**Background**
A regional agricultural service supplies hillside growers who have no vehicle access. It needs an electric agricultural multirotor drone that carries posts, seedlings, fertiliser and harvest crates on a line below it. Purchase is by open tender, with 150 aircraft a year. District workshops will maintain them.

**Goals**
- Lift 80 kg on the line.
- Hover with that load for 0.14 h (about 8 minutes), on no more than 24.5 kW.
- After losing any one motor or one battery pack at full load, still land under control.
- Weigh the load in flight. Release it by radio in the air and by hand on the ground. A loss of power must not drop it.
- Refuse to start its motors unless it is fully set up for flight.
- Let a workshop exchange a motor with ordinary hand tools.

**Constraints**
- Transport: it must fit the service's covered trailer, 2.0 m wide, 1.5 m long and 1.2 m high inside, with its battery packs.
- Handling: no more than 120 kg with packs and without load, so that four people can lift it.
- Batteries: the service's existing packs, 52 V and 41 Ah, 15 kg, 252 x 200 x 280 mm without the handle, with a 20 mm wide key on one side and a 10 mm wide one on the other. Each gives 500 A continuously and 750 A for 30 s. Their number is open.
- Line: it ends in a 1/4 inch shackle to RR-C-271, with a 7.9 mm pin and an 11.9 mm jaw.
- Environment: rain, dust and fertiliser. Electronics to IP55.
- Ground: uneven field edges.
- Price aim: 48,000 euros an aircraft with one set of packs. Processes and suppliers are open.

# The design

**Eighty kilograms for eight minutes**

I start with mass. My budget is 92 kg: 62 kg bare and two packs of 15 kg. Adding up the pieces and cables gives nearer 106 kg, an estimate until one is weighed, so I size for 106 + 80 = 186 kg.

At 24.5 kW and 52 V the bus carries 471 A. Two packs in parallel, used to 80%, give 2 x 41 x 0.8 / 471 = 0.14 h. One pack alone may give 500 A, so it can bear the hover if the other drops out.

Four large single rotors would be the simplest layout, but one dead motor then leaves a corner without lift. Eight rotors on eight arms survive that. At 1.58 m across, though, they need a circle of about 4.2 m through their axes, and eight hinges. I choose four arms in an X, with two counter-rotating rotors on each. The nearest axes are 1,957 mm apart. The upper rotors lean 5 degrees inward and still clear each other by about 360 mm.

Each motor drives its propeller directly. At 181 kg, without the cables, hover takes about 16 N m at 1,600 rpm, or 2.7 kW at the shaft and 21.4 kW for eight; motor and controller losses bring that to 24.5 kW. The cables' 5 kg raise it by (186 / 181)^1.5 = 1.04, to about 25.5 kW or 490 A. The bought stator and magnet set is rated at 16 N m, with a peak of 30. By my blade estimate the peak lifts about 315 kg, or 1.7 times the take-off mass. With one motor dead, its partner gives 39 kg and the opposite arm is held to the same. The other two arms then carry 54 kg each, of the 79 they can give.

The 2,400 blades a year settle their own process. Hand-laid carbon would not fit the price, so they are moulded in glass-filled nylon. A 14 mm root shot in one go would sink and leave voids, so a core about 5 mm thick is moulded first and a skin is moulded over it. The sections are about 11% of the chord thick over most of the span, against flutter.

**Arms that fold in the right place**

Peak thrust is 315 x 9.81 / 4 = 773 N an arm. With hinges at the outer ends of the frame corners, the folded rear pods would reach 0.82 m ahead of the centre and the front ones 0.73 m behind it. That is 1.55 m in a 1.5 m trailer. So the arms fold on fixed stubs, 350 mm out in front and 440 mm behind. The bending at the hinge also falls, to 773 N x 0.745 m = 576 N m, against 814 N m at the rear corner.

The stubs are 66 mm carbon tube with a 2.5 mm wall; at the rear corner's socket they see 814 N m, or 107 MPa. The 60 mm arm tubes with a 2 mm wall see 95 MPa where they leave the hinge. Both are bought cut and drilled, and neither is shown to hold yet: the rear stub has a 10.5 mm antenna hole in its stretched underside, where 93 MPa act before the hole concentrates them. The drilled tube's strength, also in fatigue, has to be worked out before release.

Each hinge has a fork, a tongue and a hardened 14 mm pin in bronze bushes. Its butting faces are pulled together by an over-centre hook on the far side. The hook pulls 3.1 kN at 96 mm from the pin, so it holds 298 N m. A 250 N side gust at the rotor asks for 186 N m. Peak thrust alone already takes the whole 3.1 kN, so the gust's 186 / 0.096 = 1.9 kN on top would part the faces. A higher pull, and latch parts that bear it, must be worked out and then tested. The line of pull passes 2 mm outside the lever's pivot, so load shuts the lever further. A sprung catch holds its tip, and a proximity switch sees the lever. The motors stay off until all four switches agree.

The cables run through the knuckles, between the pin and the latch. A loose twist in the arm tube gives about 110 mm of slack, and the fold takes about 75.

**Pods and frame**

The controllers sit beside the arm at each pod, where the rotors blow between their ribs, and their cases close the pod's open box. This saves a separate housing and keeps the phase leads short.

At 150 aircraft, every 15,000 euros of tooling adds 100 euros to each in the first year. Die-casting tools for some twenty different parts would eat the price aim, and milling them from solid wastes most of the block. I use investment castings in A356, machined only on seats and holes. The tongue is alike above and below, so that one casting serves left and right.

The frame is four cast corners joined by 30 x 60 x 2 aluminium box beams, bonded and screwed. Welding it would pull the arm sockets out of line. Bay, deck and tray are laser-cut sheet. The covers of nose and pods are ASA, moulded in two-half tools. The nose shell leaves its mould, and the aircraft, in one direction: forward and 22 degrees upward.

The packs drop in from above. Their side keys are 20 and 10 mm wide, so a pack goes in one way only, and a slam latch holds each down. Copper bars under the tray feed a 10 mm² pair to each controller. The two bent-tube leg loops stand 717 mm apart.

**A sling that holds without power**

A solenoid hook either needs current to hold or a strong spring to stay shut. Instead the line's rod hangs by a notch on an 8 mm cross shaft. The load pulls through the shaft's axis and cannot turn it. The catch is 2.2 mm deep. A quarter turn brings a flat round, which leaves 0.5 mm of clearance, and the rod falls.

The notch bears on the shaft's shoulder, about 27 degrees off plumb, so a load of 800 N presses with 800 / cos 27 = 900 N. Turning the shaft, with a friction of 0.15 at two faces of 4 mm radius, takes 900 x 0.15 x 0.004 x 2 = 1.1 N m. The servo gives 1.5 N m rated and 3.5 peak. Dry and dirty, at 0.3, it needs 2.2. A screwdriver through a plugged hole in the drum does the same by hand. A load cell above the release weighs all that hangs below. Two crossed pins let the line swing both ways. The rod ends in an 8 mm thick eye with an 8.2 mm hole for the shackle.

**Assembly and service**

The frame is bonded first and put on its legs; then come the tray and the lifting gear. Each motor is closed, balanced and run on the bench. Each arm is built complete with its harness and then pinned on. The nose follows, then blades and packs.

To change a motor, the mechanic takes off the propeller hub, reaches four M6 screws through slots in the bell, and opens the controller to unplug three leads. On an upper motor the lead cover comes off too. The hinge has no connector: it would be one more contact in a 150 A path. A whole arm therefore comes off with its harness, from the bus and the signal board.

**Against the brief**

- Payload of 80 kg: met by calculation, with a lift reserve of about 1.7; to be tested.
- 0.14 h on 24.5 kW: the power is missed by about 4%, at 25.5 kW. The time then takes 84% of the packs' charge, and is to be tested. The airframe must lose 5 kg, plus what my other changes add, to regain 24.5 kW. Most of its cast walls are only 2 to 4 mm thick, so where the weight can come off has to be worked out, the strength checked and the power measured.
- One motor or pack lost: the lift and current suffice on paper, with only 2% in hand on a single pack; control, and how long a dead motor's partner bears its peak torque, are to be tested. Below 25,500 / 500 = 51 V a lone pack exceeds 500 A, so the aircraft must land within its 30 s at 750 A, from a height to be tested.
- Weighing and release: layout and torque meet it; friction in dirt, and turning the unpowered servo with a screwdriver, are to be tested. Holding without power: met.
- No start unless set up: met for arms and packs, missed for the blades. Either they need sensors that block the start, or the service must agree to blades that swing themselves out, which is to be tested; its answer isn't in yet. Switches watch the four arms, and the packs stay off until both are seated. Nothing senses a blade that is left folded, but it is flung out before lift-off. At 600 rpm, with a seventh of the hover's lift, a blade of about 0.5 kg, centred 0.28 m from a stud that stands 0.045 m off the axis, is turned outward with 0.5 x 63² x 0.28 x 0.045 = 25 N m. Its O-ring, even if it pressed with 1,000 N at a friction of 0.3 on two faces of 16 mm radius, would resist with 1,000 x 0.3 x 2 x 0.016 = 10 N m.
- Motor exchange with hand tools: met, though an upper motor needs its lead boot glued on again.
- Trailer: met, at about 1.81 m over the folded blades, 1.29 m over the open latch levers and 1.01 m high.
- Mass of 120 kg: met at the estimated 106 kg, which is 14 kg over my own budget.
- Packs and shackle: met in the sizes given. The guides stand 253 mm apart for the 252 mm packs, and the 8 mm eye with its 8.2 mm hole suits the 11.9 mm jaw and 7.9 mm pin. The packs' contacts, data pins and sealing, and the depth and height of their keys, aren't in the brief, and must be asked of the service.
- Uneven ground: to be tested. The skids are arched in the middle, which leaves 100 - 16 = 84 mm under their tubes. The sling's rod is 140 mm long and its top stands at 240 mm, so it ends 240 - 140 = 100 mm above flat ground, higher than the arch. At 210 mm long it would end at 30 mm, where a hump could touch it.
- IP55: not shown. Controllers and flight controller are sealed; camera, radars, turret, GNSS antennas, load cell and position lights must be ordered to IP55, and the signal board's coating and sealed plugs aren't in the model yet; to be tested. Nose and bay are open, and drain. Against fertiliser the screws are zinc flake coated or stainless; corrosion is to be tested too.
- Price: not costed, so the 48,000 euros aren't shown; the parts' prices have to be added up before release. The castings, moulded blades, bought tubes and sheet serve it.

Some weak spots must still go. The motor pairs have no fuses of their own, only those in the packs. Each needs one at the bus that bears 150 A and blows before its wire burns. An arm's two plus leads share a lug there, so the room for eight fuses has to be checked. The windings have no temperature sensor, although loaded hover is slightly above the rated torque. Each motor needs one that calls for landing before they burn. The way of its lead to the controller, past the phase leads, and the temperature at which it calls have to be worked out. Blade flutter and the latch's pull are calculated, not measured. Both must be measured before the first flight. With the packs out and only the front arms folded, the aircraft is about 3 degrees from tipping backward, so it must be folded with the packs in, or one side at a time. The skids need longer tails, whose length has to be worked out.

**Unfused and tail-heavy**

None of these changes is in the model that follows, and all of them hold up its release.

design.py (build123d, millimetres) builds the pieces and their assembly, and ends with product, the parts list, where each made piece names the folder of its shop programs. Its other words: bodies: what moves as one, the first standing still; joins: how the copies of a body hold; joints: a tree, each at 0 in the pose drawn; stops: copies that meet at the end of a range; followers: pushed along until they touch; springs: their two ends; cables: drawn only; order: each copy with the way it comes from, and how far; show: about six seconds of the product at work; bends: pressed aside as the other moves; carries: the load of its use; yearly: how many are made in a year; spec: the ratings, loads, sizes and flows of such a product; drives: what moves each axis; tools: tool points with their payload; balances: it walks, flies, swims or balances. Part 1 of 6:

FILE: design.py
"""Heavy-lift farm multirotor: four folding arms, eight coaxial rotors, two packs and a weighing sling."""
import functools
import math
from collections import namedtuple

from build123d import *


# ---- Layout. An arm's own frame has x along the tube and z up.
ARM_Z = 715
ROOT_X, ROOT_Y = 165, 262  # where the beams and the arm's axis cross
ARM_ANGLE = 42
HINGE_FRONT, HINGE_REAR = 350, 440  # from the root to the hinge's split
ARM_LENGTH = 745  # from the split to the rotor axis
POD_RISE, POD_LEAN = 12, 5
STUB_D, STUB_WALL = 66, 2.5
TUBE_D, TUBE_WALL = 60, 2
STOCK = 0.6  # on the faces of castings that are machined
LEAD_IN, HOLE_LEAD = 0.8, 0.3  # chamfers on sockets and on reamed holes
GLUE, CAST_PLAY = 0.2, 0.4  # play on the diameter of a tube: in a bored socket, and in a bore that is left as cast
DOWEL_FIT, EAR_FIT, GRIND_STOCK = 0.03, 0.01, 0.15  # how far a dowel's hole is reamed under size, in the solid and in a thin ear; what is left on a side for grinding

# ---- Frame
BEAM_W, BEAM_H, BEAM_WALL = 30, 60, 2
BEAM_START, SPIGOT_END = 55, 112  # from the root
BEAM_SCREWS = (70, 100)
CORNER_D, CORNER_SEAT, CORNER_END, COLLAR_D = 72, 42, 132, 88
CORNER_PAD = -42  # the face that takes the leg socket
CORNER_WAY, CORNER_BORE = 44, 64  # for the cables; behind the stub's seat
SPIGOT_WALL = (6, 3)  # at its root and at its tip
CORNER_SCREW_X = 118

# ---- Landing gear. Each leg runs down a diagonal from the arm's root.
LEG_D, LEG_WALL, LEG_BEND = 32, 1.5, 64
LEG_SPLAY = 21.4
LEG_TOP, LEG_LOCK, LEG_SOCKET_END, LEG_SOCKET_D = 95, 165, 183, 40  # along the leg
LEG_FLANGE_T, LEG_SCREW_U, LEG_SCREW_V, LEG_BORE = 7, 22, 26, 30  # the last: above the leg's seat
LEG_DRAIN, LEG_DRAIN_Y = 5, 315  # under each foot, for the water that runs in at the sockets
ARCH_FOOT, ARCH_TOP, ARCH_Z = 240, 118, 100
BAR_D, BAR_WALL, BAR_GAP, BAR_SCREW = 28, 1.5, 30, 58
FRONT_BAR_Z, REAR_BAR_Z = 456, 226
TEE_HALF, TEE_REACH, TEE_LUG, TEE_SCREW = 42, 72, 25, 28
LAMP_Z, LAMP_W, LAMP_H, LAMP_FACE = 282, 68, 112, 40
LAMP_SCREW = 23
RADAR_SCREW_X = 60
BAR_TIE_X = -110
LEG_BOSS, FRONT_TIE_Z, REAR_TIE_Z, TIE_LEAD = 9.5, 385, 420, 18.6  # the last: from the leg's axis to the lead under a tie

# ---- Hinge: x along the arm from the split, the pin on +y, the latch on -y
KNUCKLE_W, KNUCKLE_H, KNUCKLE_R = 74, 94, 14
PIN_Y, PIN_D, LUG_R = 44, 14, 16
PIN_HEAD, PIN_LOCK_R, PIN_NOTCH = (24, 4), 12.5, 8  # a screw's head stands in a notch of the pin's head, and keeps it from turning
FORK_GAP, TONGUE_H, BUSH_D, BUSH_L, BUSH_FLANGE = 60, 56.8, 18, 20, 1.5
FORK_END, FORK_SEAT, FORK_SCREW_X = -135, -45, -110
TONGUE_END, TONGUE_SEAT, TONGUE_SCREW_X = 118, 28, 108
LAND_Y = 26  # the butting faces end here
FOLD_FRONT, FOLD_REAR = 138, 129.6
HEEL_R = (42, 50)  # the folded stop, from the pin
LEVER_PIVOT, HOOK_PIVOT, KEEPER = (-45, -54), (-55, -57), (22, -50)  # the hook's line of pull passes 2 outside the lever's pivot, so that load shuts the lever
LEVER_FACE, LEVER_WALL, LEVER_TAIL, LEVER_TIP = -66, 3, -62, 97
LEVER_REST, LEVER_TIP_T, LEVER_H, LEVER_CRANK = -49, 4, 34, (47, 70)
LEVER_SWING, HOOK_SWING, HOOK_PLAY, CATCH_SWING = 90, 45, 0.5, 12
HOOK_T, HOOK_HEAD_T, RIB_Z, RIB_STEP, EAR_Z, KEEPER_EAR_Z = 10, 16, (5.6, 12.9), 10.5, (13.5, 29.8), (8.5, 18.5)
LEVER_PIN_D, HOOK_PIN_D, KEEPER_D, JAW_ANGLE, PIN_SCREW_Y = 8, 6, 8, 12, -45.5
PLUNGER, PLUNGER_FLATS, DISC_STACK, SHIM, JAW_T, NUT_GAP = (12, 3), 10, (14, 6.4, 9.8), (12, 6, 0.5), 7, 0.4  # the hook screw's head, and what follows it along the screw
NUT_HEAD, NUT_FLATS, NUT_D, NUT_RELIEF = (10, 4), 8, 5.9, (4.2, 2.5)  # the hook's sleeve nut
BARB_H, BARB_ANGLE, BARB_PLAY, RAMP_ANGLE = 6, 25, 1.4, 23  # the barb on the lever's tip, and the catch's ramp
SENSOR_SPOT, SENSOR_L, SENSOR_GAP = (9, 25), 35, 1.5
CATCH_X, CATCH_T, CATCH_W, CATCH_WALL, CATCH_PIVOT, CATCH_PAD = 86, 10, 22, 2.2, (6, 50), 42  # its hub between the collars, and its back over them
SPRING_Y, SPRING_Z, SPRING_D, SPRING_WIRE, SPRING_FITTED, SPRING_FREE = 24, 38, 8, 0.9, 20, 25
ANTENNA_X, ANTENNA_TIP, BAND_W, BAND_BOSS = -168, -203, 22, -46
ANTENNA_THREAD, ANTENNA_WAY = 12, 10.5  # both pass an SMA plug, 9.2 across its corners
EYELET = (6.9, 5.2, 2.5)  # keeps a tube screw off the carbon

# ---- Pod: on the tube's axis, x = 0 at the rotor axis
POD_D, POD_WALL, POD_HALF, POD_REGISTER = 128, 2.5, 71, 3
WAIST_WALL, BOX_WALL, BOX_ROOT = 2, 3, 4  # the last carries the tube's socket
POD_SLEEVE, GUSSET = 65, (22, 20)  # that socket, and the gussets above and below it, under the guards
POD_WAIST, POD_FLARE = 106, (46, 64)  # the drum widens to each motor between these heights
SOCKET_END, SOCKET_SEAT, SOCKET_D, POD_SCREW_X = -250, -178, 68, -240
BOX_START, BOX_END, BOX_W, BOX_H, NECK_END = -175, -68, 68, 88, -30
ESC_X = (BOX_START + BOX_END) / 2
ESC_DEPTH, ESC_RIB, ESC_RIB_PITCH, ESC_WALL = 19, 10, 24, 3
SHROUD_WALL, SHROUD_SCREW, SHROUDED = 2, (12, 22), (0, 2, 4, 5, 6, 7)  # the front pods' lower controllers stand bare
ESC_SCREW = (48.5, 39)
GASKET_T, GASKET_GAP, PAD_GAP = 3, 2, 1.2  # a gasket as cut and as squeezed; the gap under a controller's board
BOARD_T, BOARD_R, BOARD_HOLE = 1.6, 2, 3.2
ESC_BOARD, ESC_NOTCH, ESC_BOARD_SCREW, PAD_SIZE = (99, 80), (41, 31.5), (36, 35), (97, 60)  # the notches stand 1 clear of the case's posts
# Each socket lies at the far end from where its lead comes in, so that the case lifts 50 with the leads on.
ESC_SUPPLY, ESC_PHASES = [(27, 34), (24, -35)], [(-32 + 21.7 * i, -3.7) for i in range(3)]  # plus and minus; the motor's three
ESC_PLUGS = {"in": (44.5, 0.5), "out": (44.5, -11), "spare": (44.5, -21.5)}
POD_PADS, POD_FOOT = (-163, -82), (-145, 40)  # pads on the box, and the round foot under it
LEAD_EXIT, LEAD_SLOT, LEDGE = 6, (32, 24), (-46, 19, 66)  # the phase leads leave the drum so far toward their motor; the ledge over the lower ones: from, to and out
BRACKET_WALL, BRACKET_FOOT, BRACKET_FACE, BRACKET_SEAT, BRACKET_SCREWS = 2, 36, 76, 62, [(-27, 10), (-14, -38)]
BRACKET_TOP, BRACKET_LUG, BOOT, BOOT_WALL = 53.5, (48.5, 3.4, 91), (43, 31, 80), 3  # the upper lug: height, thickness and reach; the boot above it: width, height and reach
GUARD_START, GUARD_END, GUARD_W, GUARD_WALL, GUARD_SCREW = -277, -176, 120, 2.5, (-204, 33)
LIGHT_W, LIGHT_H, LIGHT_FACE, LIGHT_PAD, LIGHT_SCREW = 84, 70, 84, 60, 24
CLIP_X, CLIP_FACE, CLIP_SCREW, CLIP_T, CLIP_CENTRE, CLIP_TIP = 34, 61, 14, 20, 115, 147
LEAD_R, LEAD_PITCH, LEAD_D, LEAD_HOLE = 67.2, 10, 6, 6.6  # the phase leads' holes in the motor base; the pitch in degrees

# ---- Motor: z = 0 at the pod's end
MOTOR_D, BASE_D, BASE_RIM, BASE_WALL = 148, 146, 13, 2
FOOT_CIRCLE, FOOT_ANGLES = 80, (65, 115, 245, 295)
STATOR_D, STATOR_BORE, STATOR_Z, STATOR_H, SLOTS = 136, 100, 22, 25, 36
RING_D, RING_BORE, RING_Z, RING_H, POLES = 145, 137.4, 20.5, 28, 42
AXLE_D, BEARING_D, BEARING_W, BEARING_Z = 20, 42, 12, (18, 54)  # 6004
BELL_SKIRT, BELL_TOP, BELL_HUB_D = 14.5, 63, 52
HUB_TOP, HUB_SCREW, HUB_END_R = 77, (18, 30), 20
COOL_D, COOL_H, COOL_SCREW_R, VANES = 158, 7, 69, 24
STUD_X, STUD_D, WASHER_T, ROOT_T, ROOT_R = 45, 16, 1, 14, 23
BLADE_Z = HUB_TOP + WASHER_T
# The hub's seats are milled. Seat, stud, plate, washers and a wet root stray by 0.35 in all; an O-ring in the top plate takes that up, and presses on each blade.
BLADE_PLAY, STOP_PLAY, HUB_LAND, FRICTION_RING, RING_SQUEEZE = 0.5, 1, 0.5, (28, 4), 0.8
PLATE_Z, PLATE_T, PLATE_R, PLATE_SEAT = BLADE_Z + ROOT_T + WASHER_T + BLADE_PLAY, 14, 25, 8.5
BLADE_STOWED, BLADE_FOLD = 90, 92.5  # a blade's root meets a lug of the top plate
# The blade's sections, evenly spaced from the stud; the tip is 789 from the axis.
# Against flutter they are 11% of the chord thick, carry their mass a third of the way back, and step forward toward the tip: warm and wet, the blade is still damped at 2700 rpm.
BLADE_STATIONS = range(22, 745, 38)
BLADE_CHORD = (44, 70, 102, 113, 113, 111, 108, 104.5, 101, 97, 92.5, 88.5, 84, 79.5, 74.5, 69, 63.5, 57, 49, 30)
BLADE_LEAD = (22, 27, 34, 37, 37, 36.5, 36, 35.5, 35, 34.5, 34, 33.5, 33, 32.5, 32, 31, 30, 28.5, 26, 16)
BLADE_PITCH = (0, 7.5, 15, 17, 16.7, 16, 15.1, 14.2, 13.3, 12.5, 11.7, 11, 10.4, 9.9, 9.5, 9.1, 8.7, 8.3, 7.9, 7.5)  # with the degree that it twists off at full speed
BLADE_RISE = (7, 7, 7.2, 7.4, 7.6, 7.8, 8, 8, 8, 8, 7.8, 7.5, 7.1, 6.5, 5.8, 4.9, 3.8, 2.5, 1, -1)
BLADE_CAMBER = (0, 1.5, 3.2, 3.6, 3.6, 3.4, 3.2, 3, 2.8, 2.6, 2.4, 2.2, 2, 1.8, 1.6, 1.4, 1.2, 1, 0.8, 0.4)
BLADE_THICK = (13.4, 13, 12.6, 12.5, 12.4, 12.3, 12.1, 11.9, 11.6, 11.2, 10.8, 10.3, 9.7, 9, 8.2, 7.2, 6.1, 4.9, 3.7, 2.5)
BLADE_EDGE = (13.4, 5, 1.6, *[0.9] * 17)  # the neck runs out from the root's full section
BLADE_ROWS = list(zip(BLADE_STATIONS, BLADE_CHORD, BLADE_LEAD, BLADE_PITCH, BLADE_RISE, BLADE_CAMBER, BLADE_THICK, BLADE_EDGE))
BLADE_BUSH, ROOT_FLAT = (18, STUD_D, 12), 22.5  # ISO 3547; the flat takes the gate
CORE_T, CORE_SHARE, CORE_RIM, CORE_COLLAR, CORE_PIPS = 4.5, 0.35, 4.4, 25, (4, 8, 12, 16)  # the pips stand at these sections
CORE_TAIL = (0.9, 0.86, 0.7, *(0.63 - 0.008 * i for i in range(15)))  # the share of the chord at which the core ends

# ---- Battery bay and lifting gear
PACK_W, PACK_L, PACK_H, PACK_Y = 252, 200, 280, 115
PACK_GROOVES = (28, 12, 18, 29, 226)  # pitch, width, depth, from and to
TRAY_Z, TRAY_T, TRAY_LIP = 515, 3, 20
TRAY_WINDOWS = [((62, 178), (96, 40)), ((95, 62), (38, 90))]  # under the packs, and outside the bus cover
SURROUND_FACE, SURROUND_BACK, SURROUND_WALL, SURROUND_SCREW = -236, -182, 2.5, (90, 529)
SIDE_X = ROOT_X + BEAM_W / 2
SIDE_T, SIDE_FRONT, SIDE_REAR, UPRIGHT_W = 4, -165, 127, 50
GUIDE_BOLT_Z, TRAY_BOLT_Z, UPRIGHT_BOLT_Y = (702, 728), 495, (-128, 90)
POLE_X, SOCKET_SCREW_Y, BUS_W, BUS_T, BUS_TOP, LUG_Y = 30, 26, 20, 8, 505, (-88, -70, 52, 70)
CABLE_RISE, CABLE_SLOT = (141, 70), (22, 56, 8)  # where the arm cables pass the tray
LEAD_LANE_Z, LEAD_LANE_PITCH, LEAD_TIE_Y = 672, 8, 11  # an arm's four leads hang in a tie, 8 clear under the pack's guide
FEED_D, FEED_X, TAP_Y, SIDE_TIE_Z = 5, 10, 8, (555, 630)  # the two feeds of the avionics
BRACE_T, BRACE_LEAN, BRACE_BOLT = 2, 23, (28, 536)
COVER_Z = 474
KEY_WIDTHS, KEY_H, KEY_FOOT = (20, 10), 7, 130  # right and left differ, so that a pack goes in one way only
LATCH_TRAVEL, LATCH_SCREW, LATCH_PLAY = 7, (16.5, 12.5), 0.5
DUCT_SCREW_Y, BAY_POST_D = 60, 14
LIFT_Y, LIFT_Z, LIFT_LENGTH, LIFT_BAR = -20, 413, 290, (20, 40, 1.5)
LIFT_SIDE_BAR = (*LIFT_BAR[:2], 2)  # its bolts clamp one wall
LIFT_CROSS_Y = (-135, -37, 37, 135)
SWING_Z, STEM_PIN_Z, SWING_T, MOUNT_D, MOUNT_SCREW_X = 426, 385, 12, 116, 32
STEM_D, DRUM_D, DRUM_TOP, DRUM_BOTTOM, DRUM_WALL = 28, 102, 320, 212, 3
CELL_D, CELL_H, CELL_FLATS, ROD_D, ROD_TIP = 50, 60, 22, 12, 100  # the last: above flat ground, and over the underside of the skids' arch
BOOT_D, BOOT_L = 18, 45
SWING_ACROSS, SWING_ALONG = 52, 69  # the stem's pin lies under the bars, so that the line meets the landing gear before either swing ends, except near straight ahead or astern, where the stop may come first
SLING_LEAD_D, LIFT_TIE_X = 5, 100
LOW_GLAND_FLATS, LOW_GLAND_H = 15, 4  # the head of a potted M12 x 1.5 gland
RELEASE_Z, RELEASE_TURN, RELEASE_OPEN, ROD_DROP = 230, -15, 90, 60  # the release's shaft: its height, and how it is turned to clear the drum's columns
SHAFT_D, SHAFT_FLAT, SHAFT_CUT, SHAFT_L, SHAFT_HEAD = 8, 1.3, 13, 24, (12, 4)  # its flat lies so far from the axis, and is so wide
OPEN_GAP = 0.5  # between the flats of rod and open shaft
ROD_HEAD, ROD_FLAT, ROD_PLAY, ROD_LIFT = 10, 4.5, 0.2, 0.5  # the rod's head stands so far over the shaft, and can rise by the last
RELEASE_BLOCK, RELEASE_BACK, RELEASE_NOSE, RELEASE_NECK, RELEASE_STUD = (55, 30, 22), 9, (17, -33), (17, 16), 15
SERVO, SERVO_AXIS, SERVO_LUG, SERVO_SCREW, SERVO_TANG = (40, 20, 26), 10, (54, 7, 2.5), (24, 5), (6, 4, 3.5)  # the lugs' length, drop and thickness; the output's diameter, flats and height
SCREWDRIVER_SLOT, KEY_HOLE = (1.5, 2.5), 8  # for opening the release by hand

# ---- Nose. A level of a shell: its height, its front, its slanted cheek (from the origin), its side and its back.
CHEEK_ANGLE, SIDE_FLARE, SIDE_Y = 43, 3, -380  # the sides widen backward from there, for the mould
CREASE_Z, SHELL_WALL, SHELL_R, SHELL_PULL = 777, 2.8, 18, 22  # the shell leaves its mould, and the aircraft, forward and so many degrees upward
FACE_LEVELS = [(580, -442, 334, 203, 100), (658, -502, 406, 208, 100), (CREASE_Z, -524, 423, 215, 100)]
CHIN_LEVELS = [(570, -473, 347, 66, -420), (684, -505, 389, 90, -420)]
CROWN_LEVELS = [(CREASE_Z, -524, 423, 190, -235), (868, -384, 332, 98, -235)]
SHOULDER_LEVELS = [(CREASE_Z, -470, 423, 215, -80), (835, -400, 365, 196, -240)]
SHELL_RIM = [(44, 600, 16), (66, 614, 12), (300, 632)]  # seen from the front, from the chin outward
ARM_NOTCH, BAY_NOTCH = (-364, 766), (144, -262, 4)  # the last: half width, front and flare
WINDOW_Z, WINDOW_W, WINDOW_H, CAMERA_Z, CAMERA_W, CAMERA_H = 722, 104, 94, 630, 50, 44
TURRET_Y, TURRET_D, TURRET_TOP, BEACON_H, TURRET_SCREW = -324, 100, 1008, 13, 34
POST_X, POST_Y, POST_D, POST_TOP = 170, -308, 38, 916
DECK_T, DECK_TOP, DECK_BOLT_X = 2, ARM_Z - BEAM_H / 2, 45
RIB_T, RIB_SCREW_Y = 12, (-305, -345)  # the two ribs that carry the deck
CHEEK_SCREW_Z, CHEEK_TAB, AIR_HOLE = 746, (-230, -180), (640, -252)  # the tab's ends and the hole's place are measured along the cheek
CHEEK_WELL, CHEEK_PAD = (8.5, 2.4), 4.4  # a screw's dimple, and the wall round it
ROOF_T, ROOF_FRONT, ROOF_LEDGE, TURRET_PLATE = 2, -372, 26, (166, 80, 3)  # the frame that carries the roof
PLATE_FLANGE, PLATE_SCREW = (108, 20), (40, 847)  # the turret's plate is screwed to it from behind
ROOF_FEET = [(-294, 697), (-334, 694)]  # where it is screwed to a rib: y and z
BUFFER, BUFFER_Y = (25, 20, 22), -54  # the shell's two tails press on buffers
FC_Y, FC_BOARD, FC_SCREW, FC_CASE_SCREW = -326, (84, 60), (37, 25), 55
FC_PLATE, FC_PLATE_T, DAMPER, DAMPER_SPOT = (124, 78, 14), 3, (12, 18), (55, 24)
RADIO_Y, RADIO, RADIO_SCREW_X = -374, (80, 56, 20), 30
SIGNAL_Y, SIGNAL_BOARD, SIGNAL_SCREW, SIGNAL_PROP = -416, (158, 64), (60, 27), 14
STANDOFF_H = 8
SIGNAL_SOCKETS = {"left feed": (-72, 24), "right feed": (72, 24), "sling supply": (-40, 25), "rear left": (-28, 25), "front left": (-13.5, 25), "link": (4.5, 25), "front right": (23, 25), "rear right": (37.5, 25), "packs": (50, 25),
                  **{name: (12 * i - 48, -25) for i, name in enumerate(["left lamp", "radio", "left post", "turret", "forward radar", "right post", "sling", "height radar", "right lamp"])}}
FC_LINK = (0, -22)

X, Y, Z = Vector(1, 0, 0), Vector(0, 1, 0), Vector(0, 0, 1)
STAND = (Align.CENTER, Align.CENTER, Align.MIN)
PITCH = {3: 0.5, 4: 0.7, 5: 0.8, 6: 1, 8: 1.25, 10: 1.5, 12: 1.75}
CLEAR = {3: 3.4, 4: 4.5, 5: 5.5, 6: 6.6, 8: 9, 10: 10.5}


def sin(a):
    return math.sin(math.radians(a))


def cos(a):
    return math.cos(math.radians(a))


def tan(a):
    return math.tan(math.radians(a))


def polar(r, a, centre=(0, 0)):
    return (centre[0] + r * cos(a), centre[1] + r * sin(a))


def spot(place, point):
    """A point of a placed frame, seen from outside it."""
    return (place * Pos(Vector(point))).position


def way(place, direction):
    return spot(place, direction) - place.position


def along(at, direction):
    """A frame at a point, with its z along a direction."""
    return Plane(Vector(at), z_dir=Vector(direction)).location


# ---- Features that many pieces share
# kind: "drill", "flat" (bottom), "ream", "tap" (blind; depth is the thread's) or "tap through"; fine: a pitch that isn't the coarse one
Drilled = namedtuple("Drilled", "at along d depth kind fine", defaults=["drill", None])


def pilot(hole):
    """Diameter and depth of the drill that goes before a tap."""
    return round(hole.d - (hole.fine or PITCH[hole.d]) + 0.01, 1), hole.depth + 3 * PITCH[hole.d]


def boss(at, direction, d, length, mode=Mode.ADD):
    with Locations(along(at, direction)):
        Cylinder(d / 2, length, align=STAND, mode=mode)


def socket(at, direction, d, depth, stock=0):
    """A bore with a lead-in; where it has stock, the lead-in is left to the machine."""
    r, lead = d / 2 - stock, [(d / 2 + LEAD_IN, -0.01), (d / 2, LEAD_IN)]
    add(along(at, direction) * Solid.revolve(outline([(0, -0.01), *([(r, -0.01)] if stock else lead), (r, depth), (0, depth)], Plane.XZ).face(), 360, Axis.Z), mode=Mode.SUBTRACT)


def block(xs, ys, zs, mode=Mode.ADD):
    with Locations((min(xs), min(ys), min(zs))):
        Box(abs(xs[1] - xs[0]), abs(ys[1] - ys[0]), abs(zs[1] - zs[0]), align=Align.MIN, mode=mode)


def drill(holes):
    tools = []
    for hole in holes:
        start = Vector(hole.at) - Vector(hole.along) * 0.5
        tools.append(Solid.make_cylinder(hole.d / 2, hole.depth + 0.5, Plane(start, z_dir=hole.along)))
        if hole.kind == "tap":
            d, depth = pilot(hole)
            tools.append(Solid.make_cylinder(d / 2, depth + 0.5, Plane(start, z_dir=hole.along)))
        if hole.kind == "ream":
            tools.append(Solid.make_cone(hole.d / 2 + HOLE_LEAD + 0.5, hole.d / 2 - 0.2, HOLE_LEAD + 0.7, Plane(start, z_dir=hole.along)))
    add(tools, mode=Mode.SUBTRACT)


def outline(points, plane=Plane.XY):
    """A sketch through points (u, v) or (u, v, corner radius)."""
    flat = [p[:2] for p in points]
    if sum(a[0] * b[1] - b[0] * a[1] for a, b in zip(flat, flat[1:] + flat[:1])) < 0:
        flat.reverse()
    with BuildSketch(plane) as sketch:
        Polygon(*flat, align=None)
        for u, v, r in (p for p in points if len(p) == 3):
            fillet(sketch.vertices().sort_by_distance((u, v, 0))[0], r)
    return sketch.sketch


def turned(profile, mode=Mode.ADD):
    """Revolves a profile of (radius, z) about z."""
    revolve(outline(profile, Plane.XZ), Axis.Z, mode=mode)


def corners(u, v):
    return [(u, v), (-u, v), (-u, -v), (u, -v)]


# A flange of bent sheet: its line runs from a to b with the plate on the left; its leg is a sketch, u along the line and v away from the bend, and may have flanges of its own.
Flange = namedtuple("Flange", "a b angle leg flanges", defaults=[()])


def flange_frames(flange, t):
    """The frame at the start of the bend, and that of the leg's underside. The inside radius is 1.5 thicknesses."""
    a, b = Vector(*flange.a), Vector(*flange.b)
    root = Plane(b, x_dir=(a - b).normalized(), z_dir=Z).location * Pos((b - a).length / 2, 0, 0)
    centre = 2.5 * t if flange.angle > 0 else -1.5 * t
    return root, root * Pos(0, 0, centre) * Rot(flange.angle, 0, 0) * Pos(0, 0, -centre), centre


def folded(plate, flanges, t, place=Location()):
    extrude(place * plate, t, dir=way(place, Z))
    for flange in flanges:
        root, leg, centre = flange_frames(flange, t)
        root, half = place * root, (Vector(*flange.b) - Vector(*flange.a)).length / 2
        edge = root * outline([(-half, 0), (half, 0), (half, t), (-half, t)], Plane.XZ)
        revolve(edge, Axis(spot(root, (0, 0, centre)), way(root, X * math.copysign(1, flange.angle))), abs(flange.angle))
        folded(flange.leg, flange.flanges, t, place * leg)


def tab(width, height, holes=(), r=4):
    """A flange's leg with round corners, and holes (u, v, d)."""
    with BuildSketch() as sketch:
        add(outline([(-width / 2, 0), (width / 2, 0), (width / 2, height, r), (-width / 2, height, r)]))
        for u, v, d in holes:
            with Locations((u, v)):
                Circle(d / 2, mode=Mode.SUBTRACT)
    return sketch.sketch


# ---- Standard parts
def key_socket(top, flats, depth):
    with BuildSketch(Plane.XY.offset(top)) as sketch:
        RegularPolygon(flats / 2, 6, major_radius=False)
    extrude(sketch.sketch, -depth, mode=Mode.SUBTRACT)


def shank(d, length):
    tip = min(0.12 * d, 0.6)
    return [(0, -length), (d / 2 - tip, -length), (d / 2, tip - length), (d / 2, 0)]


@functools.cache
def make_cap_screw(d, length):
    head, flats = {3: (5.5, 2.5), 4: (7, 3), 5: (8.5, 4), 6: (10, 5), 8: (13, 6)}[d]
    with BuildPart() as part:
        turned([*shank(d, length), (head / 2, 0), (head / 2, 0.9 * d), (0.45 * head, d), (0, d)])
        key_socket(d, flats, 0.55 * d)
    return part.part


@functools.cache
def make_button_screw(d, length):
    head, flats = {3: (5.7, 2), 4: (7.6, 2.5), 5: (9.5, 3), 6: (10.5, 4), 8: (14, 5), 10: (17.5, 6)}[d]
    h = 0.55 * d
    with BuildPart() as part:
        turned([*shank(d, length), (head / 2, 0), (head / 2, 0.15 * h), (0.45 * head, 0.45 * h), (0.36 * head, 0.75 * h), (0.62 * flats, h), (0, h)])
        key_socket(h, flats, 0.6 * h)
    return part.part


@functools.cache
def make_tapping_screw(d, length):
    head = 1.9 * d
    with BuildPart() as part:
        turned([(0, -length), (0.1 * d, -length), (d / 2, 0.8 * d - length), (d / 2, 0), (head / 2, 0), (head / 2, 0.48 * d), (0.33 * head, 0.83 * d), (0, 0.83 * d)])
        for turn in (0, 90):
            with Locations(Location((0, 0, 0.83 * d), (0, 0, turn))):
                Box(d, 0.2 * d, 0.9 * d, mode=Mode.SUBTRACT)
    return part.part


@functools.cache
def make_lock_nut(d):
    flats, body, height = {4: (7, 3.2, 5), 5: (8, 4.7, 6.2), 6: (10, 5.2, 7), 8: (13, 6.8, 9.2)}[d]
    with BuildPart() as part:
        with BuildSketch():
            RegularPolygon(flats / 2, 6, major_radius=False)
        extrude(amount=body)
        turned([(0, body), (0.47 * flats, body), (0.4 * flats, height), (0, height)])
        Hole(d / 2)
    return part.part


@functools.cache
def make_ring(outside, bore, height):
    with BuildPart() as part:
        Cylinder(outside / 2, height, align=STAND)
        Hole(bore / 2)
    return part.part


@functools.cache
def make_dowel(d, length):
    with BuildPart() as part:
        Cylinder(d / 2, length, align=STAND)
        chamfer(part.edges().filter_by(GeomType.CIRCLE), d / 10)
    return part.part


def make_o_ring(bore, cord):
    with BuildPart() as part:
        Torus((bore + cord) / 2, cord / 2)
    return part.part


E_CLIPS, E_CLIP_T = {6: (4, 9, 3.34), 8: (6, 12, 5.26)}, 0.7  # DIN 6799, for a pin of that size: groove, outside, gap


def make_clevis_pin(d, grip):
    """Its head stands on z = 0; the groove for its E-clip lies just past the grip."""
    r, groove, near, far = d / 2, E_CLIPS[d][0] / 2, -grip - 0.1, -grip - 0.15 - E_CLIP_T
    with BuildPart() as part:
        turned([(0, 1.5), (r + 1.5, 1.5), (r + 1.5, 0), (r - 0.01, 0), (r - 0.01, near), (groove, near), (groove, far), (r - 0.01, far), (r - 0.01, far - 0.9), (r - 0.5, far - 1.4), (0, far - 1.4)])
    return part.part


def make_e_clip(d):
    """It is open toward +x."""
    groove, outside, gap = E_CLIPS[d]
    with BuildPart() as part:
        with BuildSketch():
            Circle(outside / 2)
            Circle(groove / 2, mode=Mode.SUBTRACT)
            Rectangle(outside, gap, align=(Align.MIN, Align.CENTER), mode=Mode.SUBTRACT)
        extrude(amount=E_CLIP_T)
    return part.part


def make_clinch_nut():
    with BuildPart() as part:
        turned([(2, -0.9), (2.7, -0.9), (2.7, 0), (3.95, 0), (3.95, 2), (2, 2)])
    return part.part


def make_circlip():
    """DIN 471, for a shaft of 20."""
    with BuildPart() as part:
        with BuildSketch():
            with Locations((-0.4, 0)):
                Circle(11.7)
            with Locations((11.4, 0)):
                RectangleRounded(4.2, 9, 1.5)
            Circle(9.5, mode=Mode.SUBTRACT)
            with Locations((12, 0)):
                Rectangle(8, 1.6, mode=Mode.SUBTRACT)
        extrude(amount=1.2)
    return part.part


def make_gland():
    with BuildPart() as part:
        turned([(3, -8), (6, -8), (6, 5.5), (8.4, 5.5), (8.4, 16), (6, 22), (3, 22)])
        with BuildSketch():
            RegularPolygon(7.5, 6, major_radius=False)
            Circle(3, mode=Mode.SUBTRACT)
        extrude(amount=3.5)
    return part.part


def make_low_gland():
    """The lead is potted in it. Its head is low, so that head and lead are clear of the lift bars where the line meets the landing gear."""
    with BuildPart() as part:
        turned([(SLING_LEAD_D / 2, -8), (6, -8), (6, 0), (SLING_LEAD_D / 2, 0)])
        with BuildSketch():
            RegularPolygon(LOW_GLAND_FLATS / 2, 6, major_radius=False)
            Circle(SLING_LEAD_D / 2, mode=Mode.SUBTRACT)
        extrude(amount=LOW_GLAND_H)
    return part.part


def make_screw_vent():
    with BuildPart() as part:
        turned([(0, -8), (6, -8), (6, 0), (7, 0), (7, 6), (8.5, 6), (8.5, 16, 2), (0, 16)])
        with BuildSketch():
            RegularPolygon(8.5, 6, major_radius=False)
        extrude(amount=4.5)
    return part.part


def make_grommet(hole, t):
    """In a sheet that lies on z = 0."""
    r, bore = hole / 2, hole / 2 - 1.4
    with BuildPart() as part:
        turned([(bore, -2), (r - 0.4, -2), (r + 0.8, 0), (r, 0), (r, t), (r + 2, t), (r + 2, t + 1.5), (bore, t + 1.5)])
    return part.part


def make_slot_grommet(w, length, r, t):
    """In a sheet that lies on z = 0."""
    with BuildPart() as part:
        for z, height, lip in ((-1.5, 1.5, 0.8), (0, t, 0), (t, 1.5, 2)):
            with BuildSketch(Plane.XY.offset(z)):
                RectangleRounded(w + 2 * lip, length + 2 * lip, r + lip)
                RectangleRounded(w - 2.8, length - 2.8, r - 1.4, mode=Mode.SUBTRACT)
            extrude(amount=height)
    return part.part


def make_rubber_foot(d, height):
    with BuildPart() as part:
        turned([(0, 0), (d / 2, 0), (0.42 * d, -height), (0, -height)])
    return part.part


def carbon_tube(d, wall, length, holes):
    with BuildPart() as part:
        boss((0, 0, 0), X, d, length)
        boss((0, 0, 0), X, d - 2 * wall, length, Mode.SUBTRACT)
        drill(holes)
    return part.part


def one_wall(at, direction, across, screw, access):
    """Through a tube: a screw clamps the far wall alone, and its head or nut goes in by the near one."""
    return [Drilled(at, direction, access, across / 2), Drilled(Vector(at) + direction * across, -direction, CLEAR[screw], across / 2)]


def box_tube(w, h, wall, length):
    """Along x about the origin."""
    with BuildSketch(Plane.YZ) as section:
        Rectangle(w, h)
        Rectangle(w - 2 * wall, h - 2 * wall, mode=Mode.SUBTRACT)
    extrude(section.sketch, length / 2, both=True)


# ---- Motor. A casting's function takes the stock that is left on its machined faces.
FOOT_SCREWS = [polar(FOOT_CIRCLE / 2, a) for a in FOOT_ANGLES]
BASE_FLOOR, SPIGOT_D = 1, POD_D - 2 * POD_WALL + 1
AIR_SLOT, KEY_SLOT = (55.3, 5, 34), (11, 17, 16)  # radius, width and angle; width, start and angle
BASE_BORE, BASE_WINDOWS = 96, [(32, 25, (0, 180)), (25, 15, (60, 120, 240, 300))]  # inside the stator's seat; between the ribs: how far out, diameter and angles
STATOR_SEAT, STATOR_TOP = STATOR_BORE - 0.06, STATOR_Z + STATOR_H
BASE_HOLES = [Drilled((x, y, -POD_REGISTER), Z, CLEAR[6], POD_REGISTER + BASE_FLOOR + 1) for x, y in FOOT_SCREWS]


def make_motor_base(stock=0):
    s, r, seat, low = stock, BASE_D / 2, STATOR_SEAT / 2, -POD_REGISTER - stock
    with BuildPart() as part:
        turned([(AXLE_D / 2 - s, low), (SPIGOT_D / 2 - 0.03 + s, low), (SPIGOT_D / 2 - 0.03 + s, 0), (r, 0, 1), (r, BASE_RIM), (r - BASE_WALL, BASE_RIM), (r - BASE_WALL, BASE_WALL),
                (60, BASE_WALL), (58, BASE_FLOOR), (seat + 1.2, BASE_FLOOR, 1), (seat + 1.2, STATOR_Z + s), (seat + s, STATOR_Z + s),
                *([(seat + s, STATOR_TOP + s)] if s else [(seat, STATOR_TOP - 0.6), (seat - 0.6, STATOR_TOP)]), (BASE_BORE / 2, STATOR_TOP + s), (BASE_BORE / 2, BASE_FLOOR, 1),
                (15, BASE_FLOOR, 1), (15, 14), (13, 16), (13, BEARING_Z[0] + s), (AXLE_D / 2 - s, BEARING_Z[0] + s)])
        with BuildSketch(Plane.XY.offset(BASE_FLOOR)):
            with PolarLocations(31, 6, 30):
                Rectangle(34, 2.5)
        extrude(amount=BASE_RIM - BASE_FLOOR)
        with BuildSketch(Plane.XY.offset(-5)):  # air slots under the coils, windows that also drain it, and holes for the phase leads
            for a in range(0, 360, 60):
                SlotArc(CenterArc((0, 0), AIR_SLOT[0], a - AIR_SLOT[2] / 2, AIR_SLOT[2]), AIR_SLOT[1])
            for out, d, angles in BASE_WINDOWS:
                with Locations([polar(out, a) for a in angles]):
                    Circle(d / 2)
            for a in (-LEAD_PITCH, 0, LEAD_PITCH):
                with PolarLocations(LEAD_R, 6, 30 + a):
                    Circle(LEAD_HOLE / 2)
        extrude(amount=10, mode=Mode.SUBTRACT)
        if not stock:
            drill(BASE_HOLES)
    return part.part


LEAD_SPOTS = [polar(LEAD_R, 270 + a) for a in (-LEAD_PITCH, LEAD_PITCH, 0)]


def make_lead_sleeve():
    return make_ring(LEAD_HOLE, LEAD_D, 10)


GROOVE_Z = BEARING_Z[1] + BEARING_W
CIRCLIP_GROOVE = (19, 1.3)  # DIN 471
AXLE_TOP, AXLE_FOOT, AXLE_BORE = GROOVE_Z + 4, -POD_REGISTER - 3, 14
AXLE_PROFILE = [(AXLE_D / 2 - 0.6, AXLE_TOP), (AXLE_D / 2, AXLE_TOP - 0.8), (AXLE_D / 2, BEARING_Z[0] - 1), (AXLE_D / 2 + 0.025, BEARING_Z[0] - 2),
                (AXLE_D / 2 + 0.025, -POD_REGISTER), (13.5, -POD_REGISTER), (13.5, AXLE_FOOT)]


def make_axle():
    with BuildPart() as part:
        turned([(AXLE_BORE / 2, AXLE_TOP), *AXLE_PROFILE, (AXLE_BORE / 2, AXLE_FOOT)])
        add(make_ring(AXLE_D + 2, *CIRCLIP_GROOVE).moved(Pos(0, 0, GROOVE_Z)), mode=Mode.SUBTRACT)
    return part.part


SPACER_L = BEARING_Z[1] - BEARING_Z[0] - BEARING_W
INNER_SPACER, OUTER_SPACER = (24, AXLE_D + 0.2, SPACER_L), (BEARING_D - 0.2, 38, SPACER_L)


def make_inner_spacer():
    return make_ring(*INNER_SPACER)


def make_outer_spacer():
    return make_ring(*OUTER_SPACER)


def make_stator():
    with BuildPart() as part:
        with BuildSketch():
            Circle(STATOR_D / 2)
            Circle(STATOR_BORE / 2, mode=Mode.SUBTRACT)
            with PolarLocations(STATOR_D / 2, SLOTS, 180 / SLOTS):
                Rectangle(4, 2.5, mode=Mode.SUBTRACT)
        extrude(amount=STATOR_H)
        with PolarLocations(59.5, SLOTS), Locations((0, 0, STATOR_H / 2)):
            Box(11, 8.4, STATOR_H + 12)
    return part.part


def make_magnet_ring():
    with BuildPart() as part:
        with BuildSketch():
            Circle(RING_D / 2)
            Circle(RING_BORE / 2, mode=Mode.SUBTRACT)
            with PolarLocations(RING_BORE / 2, POLES):
                Rectangle(4.4, 1.4, mode=Mode.SUBTRACT)
        extrude(amount=RING_H)
    return part.part


RING_SEAT, RING_TOP, BELL_PILOT = RING_D + 0.1, RING_Z + RING_H, BELL_TOP + 2.5
COOL_SCREWS = [polar(COOL_SCREW_R, a) for a in (90, 210, 330)]
BELL_HOLES = [*(Drilled((x, y, BELL_TOP), -Z, 5, 11, "tap") for x, y in corners(*HUB_SCREW)), *(Drilled((x, y, BELL_TOP), -Z, 3, 9, "tap through") for x, y in COOL_SCREWS)]


BELL_LIP, BEARING_SEAT = (37.5, BEARING_Z[0] - 2.5), BEARING_D - 0.01  # M7, with retaining compound, as the outer rings turn and the bell runs warm

def bell_bore(stock=0):
    """One seat for both bearings, and the lip under them, from the top down."""
    r, top, (lip, low) = BEARING_SEAT / 2 - stock, BELL_PILOT + stock, BELL_LIP
    mouth = [(r, top)] if stock else [(r + 0.6, top), (r, top - 0.6)]
    return [*mouth, (r, BEARING_Z[0] + stock), (lip / 2, BEARING_Z[0] + stock), (lip / 2, low)]


def make_bell(stock=0):
    s, r, hub, web = stock, MOTOR_D / 2, BELL_HUB_D / 2, BELL_TOP - 3.5
    with BuildPart() as part:
        turned([*bell_bore(s), (hub - 2, BELL_LIP[1]), (hub - 2, web, 2), (70.5, web, 1), (70.5, RING_TOP - s), (RING_SEAT / 2 - s, RING_TOP - s),
                (RING_SEAT / 2 - s, BELL_SKIRT - s), (r + s, BELL_SKIRT - s), (r + s, BELL_TOP + s), (hub - 0.03 + s, BELL_TOP + s), (hub - 0.03 + s, BELL_PILOT + s)])
        with BuildSketch(Plane.XY.offset(web)):
            with Locations(corners(*HUB_SCREW)):
                Circle(5.5)
            for x, y in corners(*HUB_SCREW):
                with Locations(Location((x * 0.81, y * 0.81), math.degrees(math.atan2(y, x)))):
                    Rectangle(10, 6)
        extrude(amount=-13)
        with BuildSketch(Plane.XY.offset(web)):
            with Locations(COOL_SCREWS):
                Circle(3.8)
        extrude(amount=-4)
        with BuildSketch(Plane.XY.offset(web - 1)):  # air windows, and under the hub the slots through which the motor is screwed on
            for a in (60, 120):
                with PolarLocations(54.5, 2, a):
                    RectangleRounded(19, 38, 8)
            width, start, span = KEY_SLOT
            for a in (start, 180 - start - span, 180 + start, -start - span):
                SlotArc(CenterArc((0, 0), FOOT_CIRCLE / 2, a, span), width)
        extrude(amount=7, mode=Mode.SUBTRACT)
        if not stock:
            drill(BELL_HOLES)
    return part.part


def hub_outline(gap=0):
    with BuildSketch() as plan:
        SlotCenterToCenter(2 * STUD_X, 2 * (HUB_END_R + gap))
        RectangleRounded(2 * (HUB_SCREW[0] + 9 + gap), 2 * (HUB_SCREW[1] + 8 + gap), 9 + gap)
        fillet([v for v in plan.vertices() if abs(abs(v.Y) - HUB_END_R - gap) < 0.01 and abs(v.X) < STUD_X - 1], 8 - gap)
    return plan.sketch


def make_cooling_ring():
    """A closed fan: its deck covers the bell's windows up to the hub, so that its vanes draw their air through the coils."""
    outer, deck = COOL_D / 2, COOL_H - 2.5
    with BuildPart() as part:
        turned([(0, deck), (outer - 0.05, deck), (outer, COOL_H), (0, COOL_H)])
        extrude(hub_outline(0.6), COOL_H, mode=Mode.SUBTRACT)
        with BuildSketch(Plane.XY.offset(deck)):
            for a in ((i + 0.5) * 360 / VANES for i in range(VANES)):
                start = 50 if abs(sin(a)) > 0.5 else 67
                with Locations(Location(polar((start + outer - 0.5) / 2, a), a)):
                    Rectangle(outer - 0.5 - start, 1.8)
        extrude(amount=-deck, taper=1)
        for x, y in COOL_SCREWS:
            with Locations((x, y, 0)):
                Cone(4.6, 4.8, COOL_H, align=STAND)
            with Locations((x, y, 2.5)):
                Cone(3.1, 3.3, COOL_H, align=STAND, mode=Mode.SUBTRACT)
            boss((x, y, 0), Z, CLEAR[3], 3, Mode.SUBTRACT)
    return part.part


# ---- Propeller
HUB_T, HUB_SEAT, STUD_FLANGE = HUB_TOP - BELL_TOP, 5, (22, 3)
HUB_HOLES = [*(Drilled((x, y, 0), Z, CLEAR[5], HUB_SEAT + 1) for x, y in corners(*HUB_SCREW)), *(Drilled((x, 0, 0), Z, STUD_D, HUB_T + 1, "ream") for x in (STUD_X, -STUD_X))]
HUB_RECESS, HUB_DECK, HUB_WALL = GROOVE_Z + 0.3 - BELL_TOP, 10.5, 2.5  # the recess's floor keeps the upper bearing in


def make_blade_hub(stock=0):
    """A low bridge between the two studs, open above; it also covers the upper bearing and the circlip."""
    with BuildPart() as part:
        extrude(Pos(0, 0, -stock) * hub_outline(), HUB_DECK + stock)
        for x in (STUD_X, -STUD_X):  # the blades' seats
            boss((x, 0, 0), Z, 2 * HUB_END_R, HUB_T + stock)
        socket((0, 0, -stock), Z, BELL_HUB_D, HUB_RECESS, stock)
        boss((0, 0, 0), Z, BELL_LIP[0], HUB_DECK - HUB_WALL, Mode.SUBTRACT)
        for x, y in corners(*HUB_SCREW):
            boss((x, y, HUB_SEAT), Z, 10, HUB_T - HUB_SEAT, Mode.SUBTRACT)
        if not stock:
            drill(HUB_HOLES)
            for x in (STUD_X, -STUD_X):
                boss((x, 0, 0), Z, STUD_FLANGE[0] + 0.5, STUD_FLANGE[1], Mode.SUBTRACT)
    return part.part


PLATE_PILOT = 2
STUD_TOP = PLATE_Z + PLATE_PILOT - BELL_TOP  # the plate is screwed down on the studs, not on the blades
STUD_PROFILE = [(STUD_D / 2 - 0.55, STUD_TOP), (STUD_D / 2 - 0.05, STUD_TOP - 0.5), (STUD_D / 2 - 0.05, HUB_T), (STUD_D / 2 + 0.025, HUB_T - 1), (STUD_D / 2 + 0.025, STUD_FLANGE[1]),
                (STUD_FLANGE[0] / 2, STUD_FLANGE[1]), (STUD_FLANGE[0] / 2, 0.3)]
STUD_THREAD = Drilled((0, 0, STUD_TOP), -Z, 10, STUD_TOP, "tap through")


def make_blade_stud():
    with BuildPart() as part:
        turned([(0, STUD_TOP), *STUD_PROFILE, (0, 0.3)])
        drill([STUD_THREAD])
    return part.part


BLADE_WASHER = (2 * HUB_END_R, STUD_D + 0.3, WASHER_T)


def make_blade_washer():
    return make_ring(*BLADE_WASHER)


STOP_LUG = (12, 6, 9)  # width, length and drop
PLATE_HOLES = [Drilled((x, 0, 0), Z, CLEAR[10], PLATE_SEAT + 1) for x in (STUD_X, -STUD_X)]
PLATE_GROOVE = (sum(FRICTION_RING) + 5.4, sum(FRICTION_RING) - 5.4, FRICTION_RING[1] - RING_SQUEEZE - BLADE_PLAY)


def plate_hollow():
    with BuildPart() as part:
        with BuildSketch():
            RectangleRounded(2 * (STUD_X - HUB_END_R - 2), 2 * PLATE_R - 14, 4)
        extrude(amount=PLATE_T - 2.5)
        chamfer(part.edges().group_by(Axis.Z)[-1], 3)
    return part.part


def make_top_plate(stock=0):
    """Domed, with the screws' heads sunk in it. Its four lugs end the blades' fold."""
    w, length, drop = STOP_LUG
    with BuildPart() as part:
        with BuildSketch(Plane.XY.offset(HUB_LAND)):
            SlotCenterToCenter(2 * STUD_X, 2 * PLATE_R)
        extrude(amount=PLATE_T - HUB_LAND)
        chamfer(part.edges().group_by(Axis.Z)[-1], 10)
        fillet(part.edges().group_by(Axis.Z)[-1], 8)
        with BuildSketch(Plane.XY.offset(HUB_LAND)), Locations(corners(STUD_X - ROOT_R - STOP_PLAY - w / 2, PLATE_R - 1 - length / 2)):
            RectangleRounded(w, length, 1)
        extrude(amount=-drop)
        add(plate_hollow(), mode=Mode.SUBTRACT)
        for x in (STUD_X, -STUD_X):
            boss((x, 0, HUB_LAND), -Z, 2 * HUB_END_R + 1, HUB_LAND + stock)
            boss((x, 0, PLATE_SEAT), Z, 19, PLATE_T, Mode.SUBTRACT)
        if not stock:
            drill(PLATE_HOLES)
            for x in (STUD_X, -STUD_X):
                boss((x, 0, 0), Z, STUD_D, PLATE_PILOT, Mode.SUBTRACT)
                add(make_ring(*PLATE_GROOVE).moved(Pos(x, 0, 0)), mode=Mode.SUBTRACT)
    return part.part


CHORD_POINTS, CHORD_KNOTS = (0, 0.04, 0.12, 0.25, 0.4, 0.6, 0.8, 1), [0, 0.08, 0.17, 0.29, 0.43, 0.61, 0.8, 1]


def on_section(row, f, lift=0, inset=0):
    """A point at a share of the chord: on the mean line (0), the back (1) or the face (-1), or so far under their skin."""
    x, chord, lead, pitch, z, camber, thick, edge = row
    half = (edge + (thick - edge) * 3.86 * math.sqrt(f) * (1 - f) ** 2.5) / 2
    u = lead - f * chord
    return Vector(x, u * cos(pitch), z + u * sin(pitch) + 4 * camber * f * (1 - f) + lift * (half - inset))


def chord_curve(row, lift=0, inset=0, short=0, span=(0, 1)):
    lead, *middle, trail = (on_section(row, span[0] + f * (span[1] - span[0]), lift, inset) for f in CHORD_POINTS)
    return Edge.make_spline([lead - Y * short, *middle, trail + Y * short], parameters=CHORD_KNOTS)


def blade_section(row, share=1, span=(0, 1)):
    """Its edges have draft toward the back."""
    height = (on_section(row, span[0], share) - on_section(row, span[0], -share)).length
    back, face = chord_curve(row, share, short=height * tan(1), span=span), chord_curve(row, -share, span=span)
    return Wire([back, Edge.make_line(back @ 1, face @ 1), face, Edge.make_line(face @ 0, back @ 0)])


CORE_FACE = (ROOT_T - CORE_T) / 2 - 0.2
EYE_WEB = (CORE_FACE + 0.2, CORE_FACE + 2.2)
BLADE_EYE = Drilled((0, 0, ROOT_T), -Z, BLADE_BUSH[0], ROOT_T + 1, "ream")
CORE_ROWS = [(row, min(CORE_SHARE, CORE_T / row[6]), (CORE_RIM / row[1], tail)) for row, tail in zip(BLADE_ROWS, CORE_TAIL)]


def root_outline(inset=0):
    r = ROOT_R - inset
    with BuildSketch() as sketch:
        Circle(r)
        Rectangle(ROOT_R, 2 * r, align=(Align.MIN, Align.CENTER))
        with Locations((inset - ROOT_FLAT, 0)):
            Rectangle(2, r, align=(Align.MAX, Align.CENTER), mode=Mode.SUBTRACT)
    return sketch.sketch


@functools.cache
def whole_blade():
    with BuildPart() as part:
        extrude(root_outline(), ROOT_T, taper=0.6)
        add(Solid.make_loft([blade_section(row) for row in BLADE_ROWS]))
    return part.part


@functools.cache
def core_blank():
    """The collar round the eye, and pips on both sides, hold it in the middle of the blade's mould."""
    with BuildPart() as pips:
        for i in CORE_PIPS:
            boss(on_section(BLADE_ROWS[i], 0.25) - Z * ROOT_T / 2, Z, 4, ROOT_T)
        add(whole_blade(), mode=Mode.INTERSECT)
    with BuildPart() as part:
        extrude(Pos(0, 0, CORE_FACE) * root_outline(CORE_RIM), CORE_T + 0.4, taper=0.6)
        turned([(0, 0), (CORE_COLLAR / 2 - 0.1, 0), (CORE_COLLAR / 2, ROOT_T / 2), (CORE_COLLAR / 2 - 0.1, ROOT_T), (0, ROOT_T)])
        add(Solid.make_loft([blade_section(*row) for row in CORE_ROWS]))
        add(pips.part)
    return part.part


def make_anticlockwise_blade_core(stock=0):
    """It fills through a web across the eye, so that no weld line crosses the eye; the web is drilled out, and the eye reamed for a steel-backed bush."""
    r = BLADE_EYE.d / 2 - stock
    with BuildPart() as part:
        add(core_blank())
        if stock:
            for face, web in zip((0, ROOT_T), EYE_WEB):
                turned([(0, face), (r, face), (r - 0.1, web), (0, web)], Mode.SUBTRACT)
        else:
            drill([BLADE_EYE])
    return part.part


@functools.cache
def make_anticlockwise_blade():
    with BuildPart() as part:
        add(whole_blade())
        add(core_blank(), mode=Mode.SUBTRACT)
    return part.part


def other_hand(piece):
    with BuildPart() as part:
        add(piece)
        mirror(about=Plane.XZ, mode=Mode.REPLACE)
    return part.part


def make_clockwise_blade_core(stock=0):
    return other_hand(make_anticlockwise_blade_core(stock))


def make_clockwise_blade():
    return other_hand(make_anticlockwise_blade())


# ---- Pod
POD_AXIS = Pos(0, 0, POD_RISE) * Rot(0, -POD_LEAN, 0)
MOTOR_SEATS = [POD_AXIS * Pos(0, 0, POD_HALF), POD_AXIS * Rot(180, 0, 0) * Pos(0, 0, POD_HALF)]
POD_FOOT_HOLES = [[Drilled(spot(seat, (x, y, -POD_REGISTER)), way(seat, -Z), 6, 14, "tap") for x, y in FOOT_SCREWS] for seat in MOTOR_SEATS]
ESC_SCREWS = [(ESC_X + u, v) for u, v in corners(*ESC_SCREW)]
POD_SIDE_HOLES = [[*(Drilled((x, side * BOX_W / 2, z), Y * -side, 4, 10, "tap") for x, z in ESC_SCREWS),
                   *(Drilled((GUARD_SCREW[0], side * BOX_W / 2, z), Y * -side, 4, 9, "tap") for z in (GUARD_SCREW[1], -GUARD_SCREW[1])),
                   *(Drilled((CLIP_X, side * CLIP_FACE, z), Y * -side, 5, 14, "tap") for z in (CLIP_SCREW, -CLIP_SCREW))] for side in (1, -1)]
POD_BOSS_Z = (38, -55)
FLANK = POD_AXIS * Rot(90, 0, 0)  # z out of the drum, on the side of the upper motor's leads; y up
BRACKET_HOLES = [Drilled(spot(FLANK, (x, y, BRACKET_SEAT)), way(FLANK, -Z), 4, 8, "tap") for x, y in BRACKET_SCREWS]
POD_CROSS_HOLES = [Drilled((POD_SCREW_X, 0, POD_BOSS_Z[0]), -Z, 5, 10, "tap through"),
                   *(Drilled(spot(POD_AXIS, (LIGHT_PAD, 0, z)), way(POD_AXIS, -X), 4, 10, "tap through") for z in (LIGHT_SCREW, -LIGHT_SCREW)),
                   Drilled(spot(POD_AXIS, (LIGHT_PAD, 0, 0)), way(POD_AXIS, -X), 8, 11), *BRACKET_HOLES]
POD_SOCKET = ((SOCKET_END, 0, 0), X, TUBE_D + GLUE, SOCKET_SEAT - SOCKET_END)
POD_WAY_D, POD_WAY = 44, Pos(-52, 0, 12) * Rot(0, -POD_LEAN, 0)  # from its end at the drum


def drum(inset=0, reach=POD_HALF - 0.5):
    """The pod's waisted drum, about its own axis: its outside, or a face further in."""
    (low, high), waist, end = POD_FLARE, POD_WAIST / 2 - min(inset, WAIST_WALL), POD_D / 2 - inset
    half = [(waist, low + 0.3 * inset, 20 + inset), (end, high + 0.3 * inset, 6 - inset), (end, reach), (0, reach)]
    with BuildPart() as part:
        turned(half + [(r, -z, *corner) for r, z, *corner in reversed(half)])
    return part.part


def pod_room():
    """The drum's inside, with the four columns that take the motors' screws."""
    with BuildPart() as part:
        add(drum(POD_WALL, 100))
        with BuildSketch():
            with Locations(FOOT_SCREWS):
                Circle(5.5)
            for a in FOOT_ANGLES:
                with Locations(Location(polar(53, a), a)):
                    Rectangle(22, 3)
        extrude(amount=101, both=True, mode=Mode.SUBTRACT)
    return POD_AXIS * part.part


POD_CORES = [(POD_FOOT[0], POD_FOOT[1] - 6, -BOX_H / 2 - 1.5), (POD_SCREW_X, 10, -POD_SLEEVE / 2 - 1)]  # the two feet are hollow: place, bore and floor


def pod_way(extra=0):
    """The cables' way from the socket into the drum. It lies square to the drum, as the die's slides do."""
    return Solid.make_cylinder(POD_WAY_D / 2 + extra, 300, Plane(spot(POD_WAY, (9, 0, 0)), z_dir=way(POD_WAY, -X)))


def socket_core():
    """The hole that is cast in the socket, along the cables' way; it is bored out."""
    out = way(POD_WAY, -X)
    return Solid.make_cylinder(25.5, 200, Plane(X * (SOCKET_END + SOCKET_SEAT) / 2 - out * ((SOCKET_SEAT - SOCKET_END) / 2 - 3), z_dir=out))
